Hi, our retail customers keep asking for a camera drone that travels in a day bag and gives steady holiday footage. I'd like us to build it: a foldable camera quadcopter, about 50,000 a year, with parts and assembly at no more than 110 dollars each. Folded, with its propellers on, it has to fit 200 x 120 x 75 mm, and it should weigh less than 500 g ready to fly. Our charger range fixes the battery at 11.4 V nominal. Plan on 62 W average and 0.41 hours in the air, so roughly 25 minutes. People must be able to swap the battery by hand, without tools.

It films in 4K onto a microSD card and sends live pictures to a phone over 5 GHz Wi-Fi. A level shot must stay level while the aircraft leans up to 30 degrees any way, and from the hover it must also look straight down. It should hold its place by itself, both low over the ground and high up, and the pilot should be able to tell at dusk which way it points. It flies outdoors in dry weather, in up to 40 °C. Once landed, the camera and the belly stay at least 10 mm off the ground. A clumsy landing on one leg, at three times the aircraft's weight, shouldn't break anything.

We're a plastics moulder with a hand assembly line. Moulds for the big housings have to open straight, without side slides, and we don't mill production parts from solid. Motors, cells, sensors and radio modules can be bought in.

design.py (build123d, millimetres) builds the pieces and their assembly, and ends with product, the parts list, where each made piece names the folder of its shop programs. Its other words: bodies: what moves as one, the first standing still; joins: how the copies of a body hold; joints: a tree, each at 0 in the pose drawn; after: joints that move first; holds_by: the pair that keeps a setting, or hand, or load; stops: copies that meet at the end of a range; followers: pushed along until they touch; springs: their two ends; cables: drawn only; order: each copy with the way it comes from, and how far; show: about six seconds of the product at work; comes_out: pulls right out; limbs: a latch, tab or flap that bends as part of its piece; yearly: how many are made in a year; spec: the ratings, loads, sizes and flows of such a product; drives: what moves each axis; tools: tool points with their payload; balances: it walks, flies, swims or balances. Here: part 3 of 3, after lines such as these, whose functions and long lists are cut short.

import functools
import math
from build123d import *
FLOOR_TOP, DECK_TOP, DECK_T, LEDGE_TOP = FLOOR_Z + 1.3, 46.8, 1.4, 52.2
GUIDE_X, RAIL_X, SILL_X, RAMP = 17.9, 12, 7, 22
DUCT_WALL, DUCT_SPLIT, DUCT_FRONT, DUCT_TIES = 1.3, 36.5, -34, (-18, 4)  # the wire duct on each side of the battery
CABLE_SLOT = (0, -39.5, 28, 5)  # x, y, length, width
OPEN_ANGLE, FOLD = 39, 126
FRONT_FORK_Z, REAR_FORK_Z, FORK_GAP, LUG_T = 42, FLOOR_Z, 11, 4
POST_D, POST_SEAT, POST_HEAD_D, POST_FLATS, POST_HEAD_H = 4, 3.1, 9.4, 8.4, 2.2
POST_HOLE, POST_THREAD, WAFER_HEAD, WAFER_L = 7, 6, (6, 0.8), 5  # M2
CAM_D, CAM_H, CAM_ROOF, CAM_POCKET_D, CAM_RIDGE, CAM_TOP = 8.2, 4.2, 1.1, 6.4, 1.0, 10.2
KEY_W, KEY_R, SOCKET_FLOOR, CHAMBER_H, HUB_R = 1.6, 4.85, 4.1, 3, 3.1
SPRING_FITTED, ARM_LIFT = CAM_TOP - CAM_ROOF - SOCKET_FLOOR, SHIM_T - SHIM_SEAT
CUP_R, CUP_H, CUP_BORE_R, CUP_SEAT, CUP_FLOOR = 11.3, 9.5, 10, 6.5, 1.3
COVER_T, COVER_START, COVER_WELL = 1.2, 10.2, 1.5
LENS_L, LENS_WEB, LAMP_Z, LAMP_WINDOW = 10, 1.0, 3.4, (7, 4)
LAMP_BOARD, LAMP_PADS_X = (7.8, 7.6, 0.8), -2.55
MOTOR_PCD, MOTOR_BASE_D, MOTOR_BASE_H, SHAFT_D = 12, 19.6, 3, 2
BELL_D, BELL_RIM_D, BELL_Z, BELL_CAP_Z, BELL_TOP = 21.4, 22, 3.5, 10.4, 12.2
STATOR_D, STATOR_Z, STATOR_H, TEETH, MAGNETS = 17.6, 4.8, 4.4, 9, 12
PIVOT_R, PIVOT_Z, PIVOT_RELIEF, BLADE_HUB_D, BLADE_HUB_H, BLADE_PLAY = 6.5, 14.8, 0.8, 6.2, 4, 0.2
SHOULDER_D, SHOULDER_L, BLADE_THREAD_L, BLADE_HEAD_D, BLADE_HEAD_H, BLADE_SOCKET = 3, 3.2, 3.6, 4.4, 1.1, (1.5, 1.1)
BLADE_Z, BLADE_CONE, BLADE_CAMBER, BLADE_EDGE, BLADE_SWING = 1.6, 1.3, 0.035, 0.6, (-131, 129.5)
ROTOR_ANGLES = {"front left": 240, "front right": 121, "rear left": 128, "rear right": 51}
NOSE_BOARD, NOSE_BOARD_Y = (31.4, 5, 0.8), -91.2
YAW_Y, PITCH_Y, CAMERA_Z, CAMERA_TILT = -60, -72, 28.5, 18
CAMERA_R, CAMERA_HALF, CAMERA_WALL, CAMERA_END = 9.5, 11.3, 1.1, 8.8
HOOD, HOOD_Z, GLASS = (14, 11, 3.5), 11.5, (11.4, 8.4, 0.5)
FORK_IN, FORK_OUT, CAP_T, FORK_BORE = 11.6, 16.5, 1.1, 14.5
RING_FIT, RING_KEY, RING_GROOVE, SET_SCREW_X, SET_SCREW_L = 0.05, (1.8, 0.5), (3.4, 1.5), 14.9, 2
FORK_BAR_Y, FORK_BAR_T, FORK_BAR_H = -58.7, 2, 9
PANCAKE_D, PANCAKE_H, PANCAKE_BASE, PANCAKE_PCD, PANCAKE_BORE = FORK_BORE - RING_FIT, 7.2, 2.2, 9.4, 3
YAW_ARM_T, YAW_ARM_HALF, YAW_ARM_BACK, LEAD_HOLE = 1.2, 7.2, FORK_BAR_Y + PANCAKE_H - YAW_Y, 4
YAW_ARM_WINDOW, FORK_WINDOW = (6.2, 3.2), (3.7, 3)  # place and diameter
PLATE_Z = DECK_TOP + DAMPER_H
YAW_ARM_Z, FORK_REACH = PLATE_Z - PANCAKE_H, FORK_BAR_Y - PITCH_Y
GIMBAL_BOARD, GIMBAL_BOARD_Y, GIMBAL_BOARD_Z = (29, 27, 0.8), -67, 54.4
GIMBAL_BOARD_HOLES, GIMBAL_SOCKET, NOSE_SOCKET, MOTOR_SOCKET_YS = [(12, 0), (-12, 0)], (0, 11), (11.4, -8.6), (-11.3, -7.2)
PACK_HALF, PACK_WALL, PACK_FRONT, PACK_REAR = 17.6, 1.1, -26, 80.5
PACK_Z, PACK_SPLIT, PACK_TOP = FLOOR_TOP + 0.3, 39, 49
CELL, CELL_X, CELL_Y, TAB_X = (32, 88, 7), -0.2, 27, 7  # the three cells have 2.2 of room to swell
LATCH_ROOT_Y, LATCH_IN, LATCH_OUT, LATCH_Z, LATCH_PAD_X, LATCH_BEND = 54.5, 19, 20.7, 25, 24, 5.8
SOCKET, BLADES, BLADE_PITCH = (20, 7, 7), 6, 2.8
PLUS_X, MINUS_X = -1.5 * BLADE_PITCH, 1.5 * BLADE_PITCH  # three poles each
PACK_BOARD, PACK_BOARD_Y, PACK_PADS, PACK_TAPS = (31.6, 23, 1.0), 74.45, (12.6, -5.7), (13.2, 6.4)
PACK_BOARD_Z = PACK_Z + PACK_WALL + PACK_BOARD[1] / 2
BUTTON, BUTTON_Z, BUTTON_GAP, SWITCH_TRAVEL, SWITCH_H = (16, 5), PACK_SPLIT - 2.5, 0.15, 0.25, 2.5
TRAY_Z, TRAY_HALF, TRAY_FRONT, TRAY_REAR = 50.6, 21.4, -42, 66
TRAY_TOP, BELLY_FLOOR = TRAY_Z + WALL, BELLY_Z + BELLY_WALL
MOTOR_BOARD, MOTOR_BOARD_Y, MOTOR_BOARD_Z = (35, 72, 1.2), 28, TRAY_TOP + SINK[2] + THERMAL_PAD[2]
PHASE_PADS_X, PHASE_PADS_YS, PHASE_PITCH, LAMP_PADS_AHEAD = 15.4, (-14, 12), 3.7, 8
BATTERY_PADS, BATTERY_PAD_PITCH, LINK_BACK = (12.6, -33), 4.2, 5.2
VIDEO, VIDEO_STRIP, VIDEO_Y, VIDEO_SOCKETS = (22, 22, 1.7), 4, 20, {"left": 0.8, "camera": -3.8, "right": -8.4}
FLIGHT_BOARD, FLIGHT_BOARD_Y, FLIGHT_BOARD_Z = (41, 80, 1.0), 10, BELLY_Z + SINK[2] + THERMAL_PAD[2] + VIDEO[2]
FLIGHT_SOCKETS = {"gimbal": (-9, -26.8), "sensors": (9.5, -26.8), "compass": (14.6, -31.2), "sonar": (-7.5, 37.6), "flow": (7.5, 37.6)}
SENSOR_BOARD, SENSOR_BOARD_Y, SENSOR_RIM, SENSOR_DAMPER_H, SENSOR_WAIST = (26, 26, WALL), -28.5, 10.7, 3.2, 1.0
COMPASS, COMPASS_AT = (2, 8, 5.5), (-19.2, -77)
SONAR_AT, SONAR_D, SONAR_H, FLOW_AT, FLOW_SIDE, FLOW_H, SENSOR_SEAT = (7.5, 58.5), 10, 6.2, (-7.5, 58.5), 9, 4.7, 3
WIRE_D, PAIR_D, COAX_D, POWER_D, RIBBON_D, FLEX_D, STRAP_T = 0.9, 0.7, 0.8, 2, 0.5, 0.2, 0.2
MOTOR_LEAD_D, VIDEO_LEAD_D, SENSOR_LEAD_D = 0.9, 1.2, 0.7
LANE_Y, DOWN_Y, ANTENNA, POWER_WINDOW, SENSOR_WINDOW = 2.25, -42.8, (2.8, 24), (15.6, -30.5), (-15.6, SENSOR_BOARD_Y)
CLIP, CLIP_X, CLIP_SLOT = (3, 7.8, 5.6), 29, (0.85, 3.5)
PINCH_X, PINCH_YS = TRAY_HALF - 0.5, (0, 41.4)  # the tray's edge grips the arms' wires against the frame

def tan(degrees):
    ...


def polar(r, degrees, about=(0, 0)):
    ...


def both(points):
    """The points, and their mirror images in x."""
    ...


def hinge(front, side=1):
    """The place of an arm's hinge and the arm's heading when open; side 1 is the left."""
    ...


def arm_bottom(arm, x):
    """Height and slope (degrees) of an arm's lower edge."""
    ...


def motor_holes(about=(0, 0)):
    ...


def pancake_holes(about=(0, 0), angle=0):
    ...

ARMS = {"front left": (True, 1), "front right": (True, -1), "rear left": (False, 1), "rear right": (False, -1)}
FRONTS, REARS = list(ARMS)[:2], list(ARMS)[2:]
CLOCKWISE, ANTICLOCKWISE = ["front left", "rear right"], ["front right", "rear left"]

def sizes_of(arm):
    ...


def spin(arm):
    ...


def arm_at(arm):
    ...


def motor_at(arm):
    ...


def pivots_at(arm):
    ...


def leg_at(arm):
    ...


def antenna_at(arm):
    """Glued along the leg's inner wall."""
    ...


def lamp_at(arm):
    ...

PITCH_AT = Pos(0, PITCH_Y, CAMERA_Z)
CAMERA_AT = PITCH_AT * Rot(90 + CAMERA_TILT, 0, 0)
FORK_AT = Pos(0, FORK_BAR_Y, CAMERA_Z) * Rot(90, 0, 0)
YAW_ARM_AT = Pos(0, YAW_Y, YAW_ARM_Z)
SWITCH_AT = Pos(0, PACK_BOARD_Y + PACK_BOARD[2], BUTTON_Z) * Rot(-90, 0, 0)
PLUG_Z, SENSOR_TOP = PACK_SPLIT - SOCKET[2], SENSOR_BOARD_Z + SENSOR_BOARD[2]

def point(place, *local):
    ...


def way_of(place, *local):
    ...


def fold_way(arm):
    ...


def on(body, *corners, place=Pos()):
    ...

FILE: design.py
def cable(d, colour, corners):
    """A cable along a line of (body, corner), each corner rounded to a little over three diameters."""
    points = [Vector(*corner) for _, corner in corners]
    ways = [(b - a).normalized() for a, b in zip(points, points[1:])]
    turns = [0, *(tan(a.get_angle(b) / 2) for a, b in zip(ways, ways[1:])), 0]
    radii = [0.99 * (b - a).length / max(s + t, 1e-6) for a, b, s, t in zip(points, points[1:], turns, turns[1:])]
    through = [(corners[0][0], points[0], ways[0])]
    for k in range(1, len(ways)):
        reach = turns[k] * min(radii[k - 1], radii[k], 3.2 * d)
        through += [(corners[k][0], points[k] - ways[k - 1] * reach, ways[k - 1]), (corners[k][0], points[k] + ways[k] * reach, ways[k])]
    through.append((corners[-1][0], points[-1], ways[-1]))
    through = [now for now, then in zip(through, through[1:]) if (then[1] - now[1]).length > d / 3 or now is through[0]] + through[-1:]
    return {"d": d, "finish": f"{colour} rubber", "through": [[body, [round(v, 2) for v in at], [round(v, 3) for v in way]] for body, at, way in through]}


def arm_cables(arm):
    """Three phases, the lamp's pair and, in front, the antenna lead: along the channel, and round the hinge's hub and heel into the duct.
    There a loop takes the 10 mm that folding frees; the tray's edge grips the wires, and they are soldered on the motor board's top."""
    (front, side), sizes, s, body = ARMS[arm], sizes_of(arm), fold_way(arm), f"{arm} arm"
    length, cup_z, pads_y = sizes["length"], sizes["cup_z"], MOTOR_BOARD_Y + PHASE_PADS_YS[not front]
    under_motor, board_top, duct_x = cup_z + CUP_SEAT - CUP_FLOOR - 1, MOTOR_BOARD_Z + MOTOR_BOARD[2], GUIDE_X + DUCT_WALL + 1.2
    in_arm = lambda *corners: on(body, *corners, place=arm_at(arm))
    in_body = lambda *corners: on("frame", *((side * x, y, z) for x, y, z in corners))

    def channel(y, height, xs):
        return in_arm(*((x, y, arm_bottom(sizes, x)[0] + height) for x in xs))

    def hub(r, z):
        """From the channel's end round the hub; and the y and z at which the wire then crosses to the duct."""
        corners = in_arm((7.6, s * (r - 2), z), (*polar(r / math.cos(math.radians(22.5)), s * 45), z), (r / 5, s * r, z), (-4.4, s * r, z))
        return corners, corners[-1][1][1:]

    def to_pad(x, y, z, pad_y):
        rise_y, slack = pad_y - 3.6, [(x, y + 5.5, z), (x, y + 17, z - 8)] if front else [(x, y, z + 6), (x, y + 13, z + 10)]
        return in_body((x, y, z), *slack, (x, rise_y, TRAY_Z - 8), (PINCH_X + WIRE_D / 2, rise_y, TRAY_Z - 2), (PINCH_X + WIRE_D / 2, rise_y, board_top + 0.5),
                       (PHASE_PADS_X, pad_y, board_top + 0.3))

    cables, run = [], [sizes["screws"][1] + 3, sizes["screws"][0] - 3]
    for k, (colour, y, height, r, z, off) in enumerate((("red", s, 5.6, 4.7, 2.45, 0.5), ("white", s, 4.7, 4.7, 1.5, 0.5), ("black", -s, 5.6, 3.65, 2.45, -0.5))):
        round_hub, crossing = hub(r, z)
        start = in_arm((length - 6.6, s * (1 - k), cup_z + CUP_SEAT + STATOR_Z - 1), (length - 6.6, s * (1 - k), under_motor), (length - 12, s * (1 - k), under_motor))
        pad_y = pads_y + side * spin(arm) * (1 - k) * PHASE_PITCH  # red is on phase A of the clockwise motors, and on C of the others
        cables.append(cable(WIRE_D, colour, start + channel(y * LANE_Y, height, run) + round_hub + to_pad(duct_x + off, *crossing, pad_y)))
    round_hub, crossing = hub(4.2, 0.55)
    lamp = on(body, *((LAMP_PADS_X - x, 0, LAMP_Z + LAMP_BOARD[2] + z) for x, z in ((0, 0), (2.5, 1.2))), place=lamp_at(arm))
    cables.append(cable(PAIR_D, "yellow", lamp + channel(s * LANE_Y, 3.85, (CLIP_X + 6, COVER_START + 3)) + round_hub + to_pad(duct_x - 0.5, *crossing, pads_y - LAMP_PADS_AHEAD)))
    if front:
        round_hub, (y, z) = hub(3.65, 1.5)
        leg = on(body, (0, 0, ANTENNA[1]), (0, 0, ANTENNA[1] + 3.5), place=antenna_at(arm))
        cup = in_arm((length + 5.2, -s * 2.9, cup_z - 2), (length + 5.2, -s * 2.9, under_motor + 0.4), (length - 12, -s * 1.9, under_motor + 0.4))
        down = in_body((duct_x - 0.3, y, z), (duct_x - 0.3, y, 30), (duct_x - 0.3, -31, 26), (15.8, -35.8, 27), (11.5, CABLE_SLOT[1] - 1.2, 27), (11.5, CABLE_SLOT[1] - 1.2, BELLY_FLOOR + 1.6))
        cables.append(cable(COAX_D, "grey", leg + cup + channel(-s * LANE_Y, 4.7, run) + round_hub + down + to_video(arm.split()[1], side * 1.3)))
    return cables


def to_video(socket, x):
    """Aft under the flight board, between its sockets and over the heat sink's end, to a socket of the video module."""
    low, high = BELLY_FLOOR + 1.6, FLIGHT_BOARD_Z - 1.3
    return on("frame", (x - 0.6, -31, low), (x - 0.6, -22, low), (x - 0.6, -15, high), (x - 0.6, -2, high), (VIDEO_SOCKETS[socket], VIDEO_Y - (VIDEO[1] + VIDEO_STRIP) / 2 - 1, high))


def gimbal_cables():
    """Round bundles of fine wire, which twist freely in the hollow shafts: one to each motor with its Hall sensors, one to the camera's inertial sensor,
    and one of micro-coaxial wires for the video. They are threaded bare, and their plugs are pressed on afterwards."""
    top, plug_z, nose = GIMBAL_BOARD_Z - 0.8, GIMBAL_BOARD_Z + GIMBAL_BOARD[2] + 2.2, GIMBAL_BOARD_Y - GIMBAL_BOARD[1] / 2 - 3.6
    back, window, bar = YAW_Y + YAW_ARM_BACK + YAW_ARM_T + 3, YAW_ARM_Z - YAW_ARM_WINDOW[0], FORK_BAR_Y - FORK_BAR_T - 0.9

    def from_socket(k, x):
        y = GIMBAL_BOARD_Y + MOTOR_SOCKET_YS[k]
        return on("frame", (3 * x, y, plug_z - 0.4), (3 * x, y - 2.5, plug_z + 0.6 * k), (3 * x, nose, plug_z + 0.6 * k), (3 * x, nose, top - 2), (3 * x, nose + 6, top - 2), (2 * x, nose + 12, top))

    def through_roll(x, out):
        """out: how far a bundle lies toward the outside of the bend behind the yaw arm."""
        return on("frame", (x, YAW_Y + out, top)) + on("yaw arm", (x, YAW_Y + out, window + out), (x, back + out, window + out), (x, back + out, CAMERA_Z - out))

    def to_ring(side, x, out, lane):
        corners = [(x, bar, -out), (side * 5.6, bar, 3.6 + lane), (side * (FORK_IN - 1), bar, lane), (side * (FORK_OUT - 0.6), bar, lane)]
        return on("roll fork", *((u, y, CAMERA_Z + z) for u, y, z in corners))

    def to_camera(x, out, lane):
        return to_ring(-1, x, out, lane) + on("roll fork", (0.6 - FORK_OUT, PITCH_Y, CAMERA_Z + lane)) + on("camera", (-7.4, PITCH_Y, CAMERA_Z + lane), point(CAMERA_AT, -5, lane, 0.2))

    video = to_video("camera", 0)[::-1] + on("frame", (-0.6, CABLE_SLOT[1] - 1.4, BELLY_FLOOR + 1.6), (-0.6, CABLE_SLOT[1] - 1.4, 30), (-0.6, DOWN_Y, 42), (-0.6, DOWN_Y, top))
    return [cable(MOTOR_LEAD_D, "orange", from_socket(0, 1.2) + on("frame", (1.6, YAW_Y - 6, top), (1.6, YAW_Y - 2.8, PLATE_Z + 0.3))),
            cable(MOTOR_LEAD_D, "orange", from_socket(0, 0.6) + through_roll(0.6, -0.7)[:2] + on("yaw arm", (3, YAW_Y + YAW_ARM_BACK - 1, CAMERA_Z + PANCAKE_D / 2 - 0.3))),
            cable(MOTOR_LEAD_D, "black", from_socket(1, 0.3) + through_roll(0.7, 0.4) + to_ring(1, 0.7, 0.4, 0) + on("roll fork", (FORK_OUT - 0.6, PITCH_Y + PANCAKE_D / 2, CAMERA_Z))),
            cable(SENSOR_LEAD_D, "black", from_socket(1, -0.5) + through_roll(-0.5, -0.8) + to_camera(-0.5, -0.8, 0.6)),
            cable(VIDEO_LEAD_D, "black", video + through_roll(-0.5, 0.3) + to_camera(-0.5, 0.3, -0.35))]

def body_cables():
    """Those that come down to the flight board from above pass through the slot in the floor, and all its leads are plugged in before the belly goes on."""
    over_tray, plug_top, plug_y = TRAY_TOP + 1, PLUG_Z + SOCKET[2], PACK_FRONT - 4.5
    lead_z, slot_y, socket_z = BELLY_FLOOR + 0.6, CABLE_SLOT[1], FLIGHT_BOARD_Z - 2
    gimbal_top, motor_top = GIMBAL_BOARD_Z + GIMBAL_BOARD[2], MOTOR_BOARD_Z + MOTOR_BOARD[2]
    link_y, flight_y = MOTOR_BOARD_Y - MOTOR_BOARD[1] / 2 + 0.8, FLIGHT_BOARD_Y - FLIGHT_BOARD[1] / 2 + 0.8
    frame = functools.partial(on, "frame")

    def socket_at(socket, pin=0):
        x, y = FLIGHT_SOCKETS[socket]
        return pin - x, FLIGHT_BOARD_Y + y

    def down_to(socket, x, y=slot_y, pin=0):
        u, v = socket_at(socket, pin)
        return [(x, y, 27), (x, y, lead_z), (u, v - 5, lead_z), (u, v, socket_z)]

    def power_lead(colour, pole_x, way):
        """The two leads keep together, so that their fields cancel."""
        off, z = way * (POWER_D + 0.1) / 2, motor_top + POWER_D / 2
        x, y, pad_x, pad_y = POWER_WINDOW[0] + off, POWER_WINDOW[1], BATTERY_PADS[0] + way * BATTERY_PAD_PITCH / 2, MOTOR_BOARD_Y + BATTERY_PADS[1]
        return cable(POWER_D, colour, frame((pole_x, plug_y, plug_top + 0.6), (x, y, plug_top + 4.6 - 1.6 * off), (x, y, z), (x, pad_y - 10, z), (pad_x, pad_y - 3, z), (pad_x, pad_y, z - 0.3)))

    return [
        power_lead("red", PLUS_X, -1), power_lead("black", MINUS_X, 1),
        *[cable(FLEX_D, "white", frame((x, link_y + 2, motor_top), (x, link_y, motor_top + 0.6), (x, link_y - 2.4, motor_top + 0.6), (x, link_y - 4.6, over_tray), (x, -33, over_tray),
                                       (x, slot_y + 1.6, 43), (x, slot_y + 1.6, 18.6), (x, flight_y, 18.6), (x, flight_y + 2, FLIGHT_BOARD_Z))) for x in (0.5, -0.5)],
        *[cable(RIBBON_D, colour, frame((pin, GIMBAL_BOARD_Y + GIMBAL_SOCKET[1], gimbal_top + 1.8), (pin + 2, GIMBAL_BOARD_Y + GIMBAL_SOCKET[1] + 4, gimbal_top + 2.3), (pin + 6, DOWN_Y - 3, gimbal_top + 2.3),
                                        (pin + 7, DOWN_Y - 3, 50), (pin + 7, slot_y, 45), *down_to("gimbal", pin + 7, pin=pin))) for colour, pin in (("red", 0.3), ("black", -0.3))],
        *[cable(RIBBON_D, colour, frame((-SENSOR_RIM, SENSOR_BOARD_Y + pin, SENSOR_TOP + 1.8), (SENSOR_WINDOW[0], SENSOR_BOARD_Y + pin, SENSOR_TOP + 2.3), (SENSOR_WINDOW[0], SENSOR_BOARD_Y + pin, 47),
                                        (pin - 7, slot_y, 42), *down_to("sensors", pin - 7, pin=pin))) for colour, pin in (("red", 0.3), ("black", -0.3))],
        cable(RIBBON_D, "grey", frame((COMPASS_AT[0], COMPASS_AT[1] + COMPASS[1] / 2, DECK_TOP + 3), (COMPASS_AT[0] - 0.6, -68, DECK_TOP + 2), (COMPASS_AT[0] - 0.6, -46, DECK_TOP + 1),
                                      (-15, DOWN_Y + 0.6, DECK_TOP + 1), *down_to("compass", -12.4, slot_y + 0.6))),
        *[cable(RIBBON_D, "black", frame((x, y - half, lead_z + 0.4), (x, y - half - 2.5, lead_z + 0.4), (*socket_at(socket), socket_z)))
          for socket, (x, y), half in (("sonar", SONAR_AT, SONAR_D / 2), ("flow", FLOW_AT, FLOW_SIDE / 2))],
        cable(PAIR_D, "yellow", frame((NOSE_SOCKET[0], GIMBAL_BOARD_Y + NOSE_SOCKET[1], gimbal_top), (NOSE_SOCKET[0] - 1, GIMBAL_BOARD_Y + NOSE_SOCKET[1] - 2.5, gimbal_top + 2.3), (6, -83, gimbal_top + 1.8), (3.4, -87, DECK_TOP + 2.7), (1.8, NOSE_BOARD_Y, DECK_TOP + 2.5)))]


def pack_cables():
    """Taped straps between the cells and to the board; flat leads along the cells' side to the socket, plus and minus one on the other so that their fields cancel."""
    end, floor, pack = CELL_Y + CELL[1] / 2, PACK_Z + PACK_WALL, functools.partial(on, "battery")
    beside, lane_z, mouth = CELL_X + CELL[0] / 2 + 0.15, PACK_SPLIT + 4, PACK_FRONT + SOCKET[1]
    plus_z, minus_z = (PACK_BOARD_Z - PACK_PADS[1] + way * 2.7 for way in (-1, 1))
    middle = [floor + (k + 0.5) * CELL[2] for k in range(3)]
    strap = lambda x0, z0, x1, z1: cable(STRAP_T, "grey", pack((x0, end, z0), (x0, end + 1.8, z0), (x1, end + 1.8, z1), (x1, PACK_BOARD_Y, z1)))
    link = lambda x, z0, z1: cable(STRAP_T, "grey", pack((x, end, z0), (x, end + 1, z0), (x, end + 1, z1), (x, end, z1)))

    def lead(colour, pad_z, out, pole_x):
        return cable(STRAP_T, colour, pack((PACK_PADS[0], PACK_BOARD_Y, pad_z), (PACK_PADS[0], end + 1.2 + out, pad_z), (beside + out, end + 1.2 + out, lane_z), (beside + out, mouth + 1.3 - out, lane_z),
                                           (MINUS_X, mouth + 1.3 - out, lane_z), (pole_x, mouth + 1.3 - out, PLUG_Z + 4), (pole_x, mouth, PLUG_Z + 4)))

    return [strap(-TAB_X, middle[2], -PACK_PADS[0], minus_z), link(TAB_X, middle[2], middle[1]), link(-TAB_X, middle[1], middle[0]), strap(TAB_X, middle[0], -PACK_PADS[0], plus_z),
            *[strap(way * (TAB_X - 1), z, -PACK_TAPS[0], PACK_BOARD_Z - PACK_TAPS[1] + way * 1.8) for z, way in ((middle[1], 1), (middle[0], -1))],
            lead("black", minus_z, 0.25, MINUS_X), lead("red", plus_z, 0, PLUS_X)]


# ---------------------------------------------------------------- product
def copies(piece, *numbers):
    return [f"{piece}-{n}" for n in numbers]


def made(folder, material, finish, **more):
    return {"folder": folder, "material": material, "finish": finish, **more}


def bought(name, material, finish, grams, **more):
    return {"bought": name, "material": material, "finish": finish, "grams": grams, **more}


def tapped(d, pitch, places, z0, z1):
    return [{"male": False, "d": d, "pitch": pitch, "from": [x, y, z0], "to": [x, y, z1]} for x, y in places]


def put(names, way=None, travel=30, **more):
    step = {"put": [names] if isinstance(names, str) else names, **more}
    return {**step, "from": list(way), "travel": travel} if way else step


def arm_copies(arm):
    """The names of the copies that belong to one arm."""
    n, (front, side) = list(ARMS).index(arm) + 1, ARMS[arm]
    kind, k, pair = "Front" if front else "Rear", 1 if side > 0 else 2, (2 * n - 1, 2 * n)
    hand, turns = ("CW", CLOCKWISE) if arm in CLOCKWISE else ("CCW", ANTICLOCKWISE)
    return dict(
        arm=f"{kind} arm-{k}", cover=f"{kind} arm cover-{k}", lens=f"{kind} lens-{k}", lamp=f"Lamp board-{n}", clip=f"Cable clip-{n}", pad=f"Foot pad-{n}",
        leg=f"{'Left' if side > 0 else 'Right'} leg-1" if front else f"Rear foot-{k}", antenna=copies("Antenna", k) if front else [],
        cover_screws=copies("Cover screw", *pair), leg_screws=copies("Leg screw", *pair), motor_screw=f"Motor screw-{n}",
        fixed=[f"Motor base-{n}", f"Motor stator-{n}", f"Motor winding-{n}", *copies("Motor bearing", *pair)], turning=[f"Motor bell-{n}", f"Motor magnets-{n}"],
        blades=copies(f"{hand} propeller blade", 2 * turns.index(arm) + 1, 2 * turns.index(arm) + 2), blade_screws=copies("Blade screw", *pair),
        post=f"Hinge post-{n}", cam=f"Hinge cam-{n}", spring=f"Hinge spring-{n}", shim=f"Hinge shim-{n}", hinge_screw=f"Hinge screw-{n}")


def blades_stowed(arm, turns=0):
    """Joint values that lay both blades along their arm, a little to its outer side."""
    along = hinge(*ARMS[arm])[1] + 180 + 9 * fold_way(arm)
    return {f"{arm} rotor": (spin(arm) * (along - 90 - ROTOR_ANGLES[arm])) % 360 + 360 * turns, f"{arm} blade 1": 90 * spin(arm), f"{arm} blade 2": -90 * spin(arm)}


def arm_bodies(arm):
    c = arm_copies(arm)
    return {f"{arm} arm": [c["arm"], c["cover"], c["clip"], c["lens"], c["lamp"], c["leg"], c["pad"], c["motor_screw"], c["spring"], *c["antenna"], *c["cover_screws"], *c["leg_screws"], *c["fixed"]],
            f"{arm} cam": [c["cam"]], f"{arm} rotor": c["turning"] + c["blade_screws"], f"{arm} blade 1": c["blades"][:1], f"{arm} blade 2": c["blades"][1:]}


def arm_joints(arm):
    c, under = arm_copies(arm), arm.replace("front", "rear")
    first = {**blades_stowed(arm), **blades_stowed(under), **({f"{under} arm": FOLD} if arm in FRONTS else {})}
    return [{"name": f"{arm} rotor", "type": "hinge", "on": f"{arm} arm", "moves": f"{arm} rotor", "at": point(motor_at(arm)), "axis": [0, 0, spin(arm)]},
            {"name": f"{arm} arm", "type": "hinge", "on": "frame", "moves": f"{arm} arm", "at": point(arm_at(arm)), "axis": [0, 0, fold_way(arm)], "range": [0, FOLD],
             "after": first, "holds_by": [c["cam"], c["post"]], "lifted": True},
            {"name": f"{arm} cam", "type": "slide", "on": f"{arm} arm", "moves": f"{arm} cam", "at": point(arm_at(arm), 0, 0, CAM_TOP), "axis": UP, "range": [-0.8, 0.3]},
            *[{"name": f"{arm} blade {k}", "type": "hinge", "on": f"{arm} rotor", "moves": f"{arm} blade {k}", "at": point(place), "axis": [0, 0, spin(arm)],
               "range": list(BLADE_SWING), "holds_by": "load"}
              for k, place in enumerate(pivots_at(arm), 1)]]


def arm_group(arm):
    c, under_lamp, under_leg = arm_copies(arm), way_of(lamp_at(arm), 0, 0, -1), way_of(leg_at(arm), 0, 0, -1)
    return [{"group": f"{arm} leg", "steps": [put(c["leg"]), put(c["pad"], under_leg, 8), *[put(a, way_of(antenna_at(arm), 0, 0, 1), 50) for a in c["antenna"]]]},
            {"group": f"{arm} cover", "steps": [put(c["cover"]), put(c["clip"], UP, 10)]},
            {"group": f"{arm} arm", "steps": [
                put(c["arm"]), put(c["fixed"] + c["turning"], UP), put(c["motor_screw"], DOWN, 15), put(f"@{arm} leg", DOWN, 15), put(c["leg_screws"], DOWN, 15),
                put(c["lamp"], under_lamp, 15), put(c["lens"], under_lamp, 15), put(f"@{arm} cover", DOWN, 20), put(c["cover_screws"], DOWN, 15),
                put(c["spring"], UP, 15), put(c["cam"], UP, 15), put(c["post"], UP, 20)]}]


def of_arms(arms, key):
    return [name for arm in arms for names in [arm_copies(arm)[key]] for name in ([names] if isinstance(names, str) else names)]


def flying(turns, **gimbal):
    return {**{f"{arm} rotor": 360 * turns for arm in ARMS}, **{f"gimbal {axis}": value for axis, value in gimbal.items()}}


UP, DOWN, AHEAD, ASTERN, LEFT, RIGHT = [0, 0, 1], [0, 0, -1], [0, -1, 0], [0, 1, 0], [1, 0, 0], [-1, 0, 0]
SIGHT = way_of(CAMERA_AT, 0, 0, 1)
BLACK, GLOSS = "#161618 plastic", "#0c0c0e plastic"
MOTOR = "brushless outrunner motor 1804, 1500 rpm/V, 11.4 V, 4.5 A peak, sensorless"
GIMBAL_MOTOR = "brushless gimbal motor 1104, 5 V 0.4 A, hollow shaft, with Hall encoder"
IDLER_BEARING = "ball bearing MR74ZZ 4 x 7 x 2.5"
SWITCH = "tactile switch 5.2 x 5.2, 3.4 N, 12 V 50 mA"
SHELL_SCREW = {"bought": "TAPPING 1.7x5", "finish": "blackened steel"}
LATCHES = {"left latch": 1, "right latch": -1}

product = {
    "name": "Foldable camera quadcopter drone",
    "yearly": 50000,
    "balances": True,
    "pieces": {
        "Middle frame": made("middle_frame", "PC-ABS", BLACK),
        "Top shell": made("top_shell", "ABS", GLOSS),
        "Belly cover": made("belly_cover", "ABS", BLACK),
        "Board tray": made("board_tray", "PC-ABS", BLACK),
        "Light bar": made("light_bar", "PC", "#d5d9dc plastic"),
        "Front arm": made("front_arm", "PA6-GF30", BLACK),
        "Rear arm": made("rear_arm", "PA6-GF30", BLACK),
        "Front arm cover": made("front_arm_cover", "PA6-GF30", BLACK),
        "Rear arm cover": made("rear_arm_cover", "PA6-GF30", BLACK),
        "Front lens": made("front_lens", "PC", "#e01818 plastic"),
        "Rear lens": made("rear_lens", "PC", "#20b040 plastic"),
        "Left leg": made("left_leg", "PA6-GF30", BLACK),
        "Right leg": made("right_leg", "PA6-GF30", BLACK),
        "Rear foot": made("rear_foot", "PA6-GF30", BLACK),
        "Foot pad": made("foot_pad", "silicone", "black rubber"),
        "Cable clip": made("cable_clip", "TPE", "black rubber"),
        "Hinge post": made("hinge_post", "zinc", "zinc", threads=tapped(2, 0.4, [(0, 0)], -FORK_GAP - POST_SEAT, -FORK_GAP - POST_SEAT + POST_THREAD)),
        "Hinge cam": made("hinge_cam", "acetal (POM)", "white plastic"),
        "Hinge spring": made("hinge_spring", "spring steel", "steel"),
        "Hinge shim": made("hinge_shim", "PET", BLACK),
        "CW propeller blade": made("cw_blade", "PA6-GF30", "#303033 plastic"),
        "CCW propeller blade": made("ccw_blade", "PA6-GF30", "#303033 plastic"),
        "Blade screw": made("blade_screw", "cold-heading steel C10C", "zinc steel", threads=[{"male": True, "d": 2, "pitch": 0.4, "from": [0, 0, -0.4], "to": [0, 0, -BLADE_THREAD_L]}]),
        "Gimbal plate": made("gimbal_plate", "PC", BLACK),
        "Damper": made("damper", "silicone", "grey rubber"),
        "Sensor damper": made("sensor_damper", "silicone", "blue rubber"),
        "Yaw arm": made("yaw_arm", "aluminium 5052-H32", "black paint"),
        "Roll fork": made("roll_fork", "aluminium A380", "#1b1b1d paint", threads=[
            {"male": False, "d": 1.6, "pitch": 0.35, "from": [x, -CAMERA_R, FORK_REACH], "to": [x, -FORK_BORE / 2, FORK_REACH]} for x in (SET_SCREW_X, -SET_SCREW_X)]),
        "Motor cap": made("motor_cap", "PC", BLACK),
        "Idler cap": made("idler_cap", "zinc", "#161618 paint"),
        "Camera front": made("camera_front", "PC", "#1b1b1d plastic"),
        "Camera back": made("camera_back", "PC", "#1b1b1d plastic"),
        "Battery case": made("battery_case", "PC-ABS V0", BLACK),
        "Battery lid": made("battery_lid", "PC-ABS V0", BLACK),
        "Power button": made("power_button", "PC", "#8d9296 plastic"),
        "Heat sink": made("heat_sink", "aluminium 6063-T6", "black anodised aluminium"),
        "Motor board": made("motor_board", "FR4", "green plastic"),
        "Flight board": made("flight_board", "FR4", "green plastic"),
        "Sensor board": made("sensor_board", "FR4", "green plastic"),
        "Gimbal board": made("gimbal_board", "FR4", "green plastic"),
        "Battery board": made("battery_board", "FR4", "green plastic"),
        "Nose board": made("nose_board", "FR4", "white plastic"),
        "Lamp board": made("lamp_board", "FR4", "white plastic"),
        "Motor base": bought(MOTOR, "aluminium", "black paint", 2.1, threads=tapped(2, 0.4, motor_holes(), 0, MOTOR_BASE_H)),
        "Motor stator": bought(MOTOR, "steel", "steel", 3.4),
        "Motor winding": bought(MOTOR, "copper", "copper", 3.4),
        "Motor bearing": bought(MOTOR, "steel", "steel", 0.25),
        "Motor bell": bought(MOTOR, "aluminium", "chrome", 5.2, threads=tapped(2, 0.4, both([(PIVOT_R, 0)]), PIVOT_Z - PIVOT_RELIEF, BELL_CAP_Z)),
        "Motor magnets": bought(MOTOR, "steel", "steel", 2.4),
        "Gimbal stator": bought(GIMBAL_MOTOR, "aluminium", "black paint", 2.6, threads=tapped(1.6, 0.35, pancake_holes(), 0, 3.4)),
        "Gimbal rotor": bought(GIMBAL_MOTOR, "steel", "blackened steel", 2.4, threads=tapped(1.6, 0.35, pancake_holes(), PANCAKE_H, PANCAKE_H - 2.2)),
        "Idler inner ring": bought(IDLER_BEARING, "steel", "steel", 0.12),
        "Idler outer ring": bought(IDLER_BEARING, "steel", "steel", 0.2),
        "Camera module": bought("4K camera module with M7 lens and inertial sensor, 3.3 V 0.6 W", "FR4", "#241c38 plastic", 3),
        "Lens window": bought("coated cover glass 11.4 x 8.4 x 0.5", "glass", "#17122a paint", 0.12),
        "Switch body": bought(SWITCH, "PA6", BLACK, 0.1),
        "Switch plunger": bought(SWITCH, "PA6", BLACK, 0.01),
        "Satellite module": bought("GNSS receiver module 16 x 16 with patch antenna, for surface mounting, 3.3 V 0.1 W", "ceramic", "#cdbb98 plastic", 6),
        "Compass": bought("three-axis compass module, I2C, 5 V 0.01 W", "FR4", "blue plastic", 0.2),
        "Barometer foam": bought("self-adhesive barometer foam, open-cell", "foam", "black rubber", 0.01),
        "Video module": bought("video encoder, card recorder and 5 GHz Wi-Fi module in a shield can, 5 V 2.5 W", "steel", "steel", 3.5),
        "Thermal pad": bought("thermal pad 20 x 20 x 1", "silicone", "blue rubber", 0.9),
        "Sonar": bought("ultrasonic range sensor 40 kHz, 5 V", "aluminium", "aluminium", 1.5),
        "Flow camera": bought("optical flow camera module, 5 V", "FR4", BLACK, 0.8),
        "Antenna": bought("5 GHz sleeve dipole antenna on a coaxial lead", "brass", "brass", 0.8),
        "Battery cell": bought("lithium polymer battery pouch cell 703288, 3.8 V 2.4 Ah", "aluminium", "aluminium", 45),
        "Battery plug": bought("blade plug, 6 poles, 2.8 mm pitch, 10 A a pole", "PA6", BLACK, 2.2),
        "Battery socket": bought("blade socket, 6 poles, 2.8 mm pitch, 10 A a pole", "PA6", BLACK, 2),
        **{f"{use} screw": SHELL_SCREW for use in ("Tray", "Cover", "Camera", "Gimbal board", "Motor board", "Plug")},
        "Flight board screw": {**SHELL_SCREW, "bought": "TAPPING 1.7x4"},
        **{f"{use} screw": {**SHELL_SCREW, "bought": "TAPPING 1.7x6"} for use in ("Top", "Belly")},
        "Hinge screw": bought("wafer-head screw M2 x 5, head 6 x 0.8", "steel", "blackened steel", 0.25, threads=[{"male": True, "d": 2, "pitch": 0.4, "from": [0, 0, 0], "to": [0, 0, -WAFER_L]}]),
        "Motor screw": {"bought": "ISO7045 M2x6", "finish": "blackened steel"},
        "Leg screw": {"bought": "ISO7045 M2x8", "finish": "blackened steel"},
        "Gimbal screw": {"bought": "ISO7045 M1.6x3", "finish": "blackened steel"},
        "Fork screw": {"bought": "ISO7045 M1.6x4", "finish": "blackened steel"},
        "Ring screw": {"bought": "ISO4026 M1.6x2", "finish": "blackened steel"},
    },
    "bodies": {
        "frame": ["Middle frame-1"],
        **{body: names for arm in ARMS for body, names in arm_bodies(arm).items()},
        "yaw arm": ["Yaw arm-1", "Gimbal rotor-1", "Gimbal stator-2", *copies("Gimbal screw", 3, 4, 5, 6)],
        "roll fork": ["Roll fork-1", "Gimbal rotor-2", "Gimbal stator-3", "Motor cap-1", "Idler cap-1", "Idler inner ring-1", *copies("Fork screw", 1, 2), *copies("Ring screw", 1, 2)],
        "camera": ["Camera front-1", "Camera back-1", "Camera module-1", "Lens window-1", "Gimbal rotor-3", "Idler outer ring-1", *copies("Camera screw", 1, 2)],
        "battery": ["Battery case-1", "Battery lid-1", "Battery socket-1", "Battery board-1", "Switch body-1", *copies("Battery cell", 1, 2, 3)],
        "power button": ["Power button-1"],
        "switch plunger": ["Switch plunger-1"],
    },
    "joins": [
        *[[arm_copies(a)["pad"], arm_copies(a)["leg"], "press"] for a in ARMS],
        *[[arm_copies(a)["clip"], arm_copies(a)["cover"], "glue"] for a in ARMS],
        *[[arm_copies(a)["antenna"][0], arm_copies(a)["leg"], "glue"] for a in FRONTS],
        *[[f"Damper-{n}", held, "snap"] for n in range(1, 5) for held in ("Middle frame-1", "Gimbal plate-1")],
        *[[f"Sensor damper-{n}", held, "snap"] for n in range(1, 5) for held in ("Board tray-1", "Sensor board-1")],
        # The gimbal's glue is epoxy. The cells, shims and foam are stuck with tape, and the thermal pads by their own tack
        ["Motor cap-1", "Gimbal stator-3", "glue"], ["Lens window-1", "Camera front-1", "glue"],
        *[[arm_copies(a)["shim"], "Middle frame-1" if a in FRONTS else "Belly cover-1", "glue"] for a in ARMS],
        *[[f"Thermal pad-{n}", f"Heat sink-{min(n, 2)}", "glue"] for n in (1, 2, 3)], ["Barometer foam-1", "Sensor board-1", "glue"],
        *[[sensor, "Middle frame-1", "glue"] for sensor in ("Sonar-1", "Flow camera-1", "Compass-1")],
        ["Video module-1", "Flight board-1", "solder"], ["Satellite module-1", "Sensor board-1", "solder"], ["Switch body-1", "Battery board-1", "solder"],
        ["Battery lid-1", "Battery case-1", "weld"], ["Battery cell-1", "Battery case-1", "glue"], ["Battery cell-2", "Battery cell-1", "glue"], ["Battery cell-3", "Battery cell-2", "glue"],
    ],
    "joints": [
        *[joint for arm in ARMS for joint in arm_joints(arm)],
        # The gimbal's ranges are the controller's; unpowered, its links meet at about 36 degrees of yaw, 40 of roll and 128 of pitch each way from level
        {"name": "gimbal yaw", "type": "hinge", "on": "frame", "moves": "yaw arm", "at": point(YAW_ARM_AT), "axis": UP, "range": [-25, 25]},
        {"name": "gimbal roll", "type": "hinge", "on": "yaw arm", "moves": "roll fork", "at": point(FORK_AT), "axis": AHEAD, "range": [-35, 35]},
        {"name": "gimbal pitch", "type": "hinge", "on": "roll fork", "moves": "camera", "at": point(PITCH_AT), "axis": LEFT, "range": [-35 - CAMERA_TILT, 110 - CAMERA_TILT]},
        {"name": "battery", "type": "slide", "on": "frame", "moves": "battery", "at": [0, CELL_Y, PACK_Z], "axis": ASTERN, "range": [0, 110], "comes_out": True,
         "after": {latch: LATCH_BEND for latch in LATCHES}, "holds_by": ["Battery case-1", "Middle frame-1"]},
        # The button crosses its gap freely, and the switch's dome pushes it back the rest of the way; the pack switches only after two seconds' press
        {"name": "power button", "type": "slide", "on": "battery", "moves": "power button", "at": point(SWITCH_AT), "axis": AHEAD, "range": [0, BUTTON_GAP + SWITCH_TRAVEL], "holds_by": "hand"},
        {"name": "switch plunger", "type": "slide", "on": "battery", "moves": "switch plunger", "at": point(SWITCH_AT), "axis": AHEAD, "range": [0, SWITCH_TRAVEL]},
    ],
    "limbs": [{"name": latch, "of": "Battery case-1", "box": [[min(s * (LATCH_IN - 0.5), s * 26), LATCH_ROOT_Y + 0.3, LATCH_Z - 1], [max(s * (LATCH_IN - 0.5), s * 26), PACK_REAR, PACK_SPLIT + 1]],
               "at": [s * (LATCH_IN + LATCH_OUT) / 2, LATCH_ROOT_Y + 0.3, LATCH_Z], "axis": [0, 0, s], "range": [0, LATCH_BEND]} for latch, s in LATCHES.items()],
    "stops": [{"joint": f"{a} arm", "at": at, "between": [arm_copies(a)["arm"], "Middle frame-1"]} for a in ARMS for at in (0, FOLD)]
    + [{"joint": f"{a} blade {k}", "at": at, "between": [blade, arm_copies(a)["turning"][0]]} for a in ARMS for k, blade in enumerate(arm_copies(a)["blades"], 1) for at in BLADE_SWING]
    + [{"joint": "power button", "at": at, "between": ["Power button-1", met]} for at, met in ((0, "Battery case-1"), (BUTTON_GAP + SWITCH_TRAVEL, "Switch body-1"))]
    + [{"joint": "battery", "at": 0, "between": ["Battery case-1", "Middle frame-1"]}],
    "followers": [{"joint": f"{a} cam", "between": [arm_copies(a)["cam"], arm_copies(a)["post"]], "toward": 1} for a in ARMS]
    + [{"joint": "switch plunger", "between": ["Switch plunger-1", "Power button-1"], "toward": -1}],
    "springs": [{"copy": arm_copies(a)["spring"], "from": [f"{a} arm", point(arm_at(a), 0, 0, SOCKET_FLOOR)], "to": [f"{a} cam", point(arm_at(a), 0, 0, SOCKET_FLOOR + SPRING_FITTED)]} for a in ARMS],
    "drives": [
        # A rotor hovers at 8000 rpm with 0.012 N m, and at peak torque turns 11800 rpm in still air; the rated torque holds in its own downwash
        *[{"joint": f"{a} rotor", "by": [arm_copies(a)["fixed"][1], arm_copies(a)["turning"][0]], "rated": 0.022, "peak": 0.026, "speed": 78000, "brake": False} for a in ARMS],
        *[{"joint": f"gimbal {axis}", "by": [f"Gimbal stator-{n}", f"Gimbal rotor-{n}"], "rated": 0.003, "peak": 0.005, "speed": 100, "brake": False} for n, axis in enumerate(("yaw", "roll", "pitch"), 1)],
    ],
    "tools": [{"on": "Camera front-1", "at": point(CAMERA_AT, 0, 0, HOOD_Z), "payload_kg": 0}],
    # Rails: 11.4 V, 19 A peak, from the three cells through the battery board's 30 A fuse and switches, the blade socket and plug, and two 0.8 mm2 leads to the motor board;
    #   nothing else joins pack and aircraft, which reads the pack's voltage on the motor board;
    #   5 V, 2 A with all three gimbal motors at their peak, from the motor board's converter over the 20-way flat cable to the flight board, and on over ribbons to the gimbal and sensor boards;
    #   3.3 V, under 0.2 A, from a regulator on each of these three boards, for chips, sensors and the memory card only.
    # Rotor motors (4.5 A): an 8 A sensorless controller each on the motor board, three phase wires along the arm. No brakes or encoders.
    # Gimbal motors (0.4 A): a 1.3 A bridge each on the gimbal board; phases and Hall signals in a bundle each through the hollow shafts.
    # Camera: its own bundle to the video module, which records on the card, and one from its inertial sensor to the gimbal board. Antennas: coaxial leads to the video module.
    # Sensor board (inertial sensor, barometer, satellite module), compass, sonar and flow camera: a ribbon each to the flight board.
    # Arm lamps: a pair each from the motor board. Nose light: a pair from the gimbal board.
    # Stop: the power button has the battery board open its switches; the flight board's stop line, high unless armed, turns off all four bridges.
    "cables": [*(lead for arm in ARMS for lead in arm_cables(arm)), *gimbal_cables(), *body_cables(), *pack_cables()],
    "order": [
        *[group for arm in ARMS for group in arm_group(arm)],
        {"group": "camera", "steps": [
            put("Camera front-1"), put("Lens window-1", SIGHT, 10),
            *[put(names, [-v for v in SIGHT], 20) for names in (["Idler inner ring-1", "Idler outer ring-1"], "Camera module-1", "Camera back-1", copies("Camera screw", 1, 2))]]},
        {"group": "pitch motor", "steps": [put(["Gimbal stator-3", "Gimbal rotor-3"]), put("Motor cap-1", LEFT, 10)]},
        {"group": "roll fork", "steps": [
            put("Roll fork-1"), put(["Gimbal stator-2", "Gimbal rotor-2"], ASTERN, 15), put(copies("Fork screw", 1, 2), AHEAD), put("@camera", AHEAD),
            put("@pitch motor", LEFT, 15), put("Idler cap-1", RIGHT, 15), put(copies("Ring screw", 1, 2), DOWN, 10)]},
        {"group": "gimbal", "steps": [
            put("Gimbal plate-1"), put(["Gimbal stator-1", "Gimbal rotor-1"], DOWN, 15), put(copies("Gimbal screw", 1, 2), UP, 15), put("Yaw arm-1", DOWN, 15),
            put(copies("Gimbal screw", 3, 4), DOWN), put("@roll fork", AHEAD, 50), put(copies("Gimbal screw", 5, 6), ASTERN, 15), put(copies("Damper", 1, 2, 3, 4), DOWN, 10),
            put("Gimbal board-1", UP, 10), put(copies("Gimbal board screw", 1, 2), UP, 10)]},
        {"group": "sensor board", "steps": [put("Sensor board-1"), put("Satellite module-1", UP, 10), put("Barometer foam-1", UP, 10)]},
        {"group": "tray", "steps": [
            put("Board tray-1"), put(copies("Sensor damper", 1, 2, 3, 4), UP, 10), put("@sensor board", UP, 10), put("Heat sink-2", UP, 10), put(copies("Thermal pad", 2, 3), UP, 10),
            put("Motor board-1", UP, 10), put(copies("Motor board screw", 1, 2, 3, 4), UP, 10)]},
        {"group": "flight board", "steps": [put("Flight board-1"), put("Video module-1", DOWN, 10)]},
        {"group": "belly", "steps": [put("Belly cover-1"), put(of_arms(REARS, "shim"), UP, 10), put("Heat sink-1", UP, 15), put("Thermal pad-1", UP, 15)]},
        {"group": "battery board", "steps": [put("Battery board-1"), put(["Switch body-1", "Switch plunger-1"], ASTERN, 10)]},
        {"group": "battery", "steps": [
            put("Battery case-1"), put(["Battery socket-1", "Power button-1"], UP), put("@battery board", UP), *[put(cell, UP) for cell in copies("Battery cell", 1, 2, 3)], put("Battery lid-1", UP)]},
        put("Middle frame-1"), put("Battery plug-1", UP, 40), put(copies("Plug screw", 1, 2), UP, 40),
        put(["Sonar-1", "Flow camera-1"], DOWN, 15), put("@flight board", DOWN, 15), put(copies("Flight board screw", 1, 2, 3, 4), DOWN, 15),
        put(of_arms(FRONTS, "shim"), UP, 20), *[put(f"@{a} arm", UP, 30) for a in FRONTS], put(of_arms(FRONTS, "hinge_screw"), DOWN),
        put("Light bar-1", UP, 15), put("Nose board-1", UP, 15), put("Compass-1", UP, 15), put("@gimbal", UP, 50),
        # With the frame on its back, every lead is plugged into the flight board; the rear arms lie in their pockets, and the belly, which has no lead, shuts over them
        *[put(f"@{a} arm", DOWN, 30) for a in REARS], put("@belly", DOWN, 20), put(copies("Belly screw", 1, 2, 3, 4) + of_arms(REARS, "hinge_screw"), DOWN, 20),
        # The tray goes in between the arms' wires; they and the battery's leads are then soldered from above, on pads marked with their colours
        put("@tray", UP, 30), put(copies("Tray screw", 1, 2, 3, 4), UP, 15), put("Top shell-1", UP, 30), put(copies("Top screw", 1, 2, 3, 4, 5), DOWN, 45),
        put(of_arms(ARMS, "blades"), UP, 15), put(of_arms(ARMS, "blade_screws"), UP, 15), put("@battery", ASTERN, 110),
    ],
    "show": [
        {"light": True, "seconds": 0.3},
        {"move": flying(4, pitch=72), "seconds": 1.4, "steady": True},
        {"move": flying(7, yaw=22, roll=20, pitch=-18), "seconds": 1, "steady": True},
        {"move": flying(10, yaw=-22, roll=-20), "seconds": 1, "steady": True},
        {"move": {**flying(10, yaw=0, roll=0, pitch=0), **{joint: value for a in ARMS for joint, value in blades_stowed(a, 10).items()}}, "seconds": 0.7},
        {"move": {f"{a} arm": FOLD for a in REARS}, "seconds": 0.9},
        {"move": {f"{a} arm": FOLD for a in FRONTS}, "seconds": 0.9},
    ],
    "spec": {"grams": 437, "volts": 11.4, "watts": 62, "run_hours": 0.41, "use": "outdoor"},
}
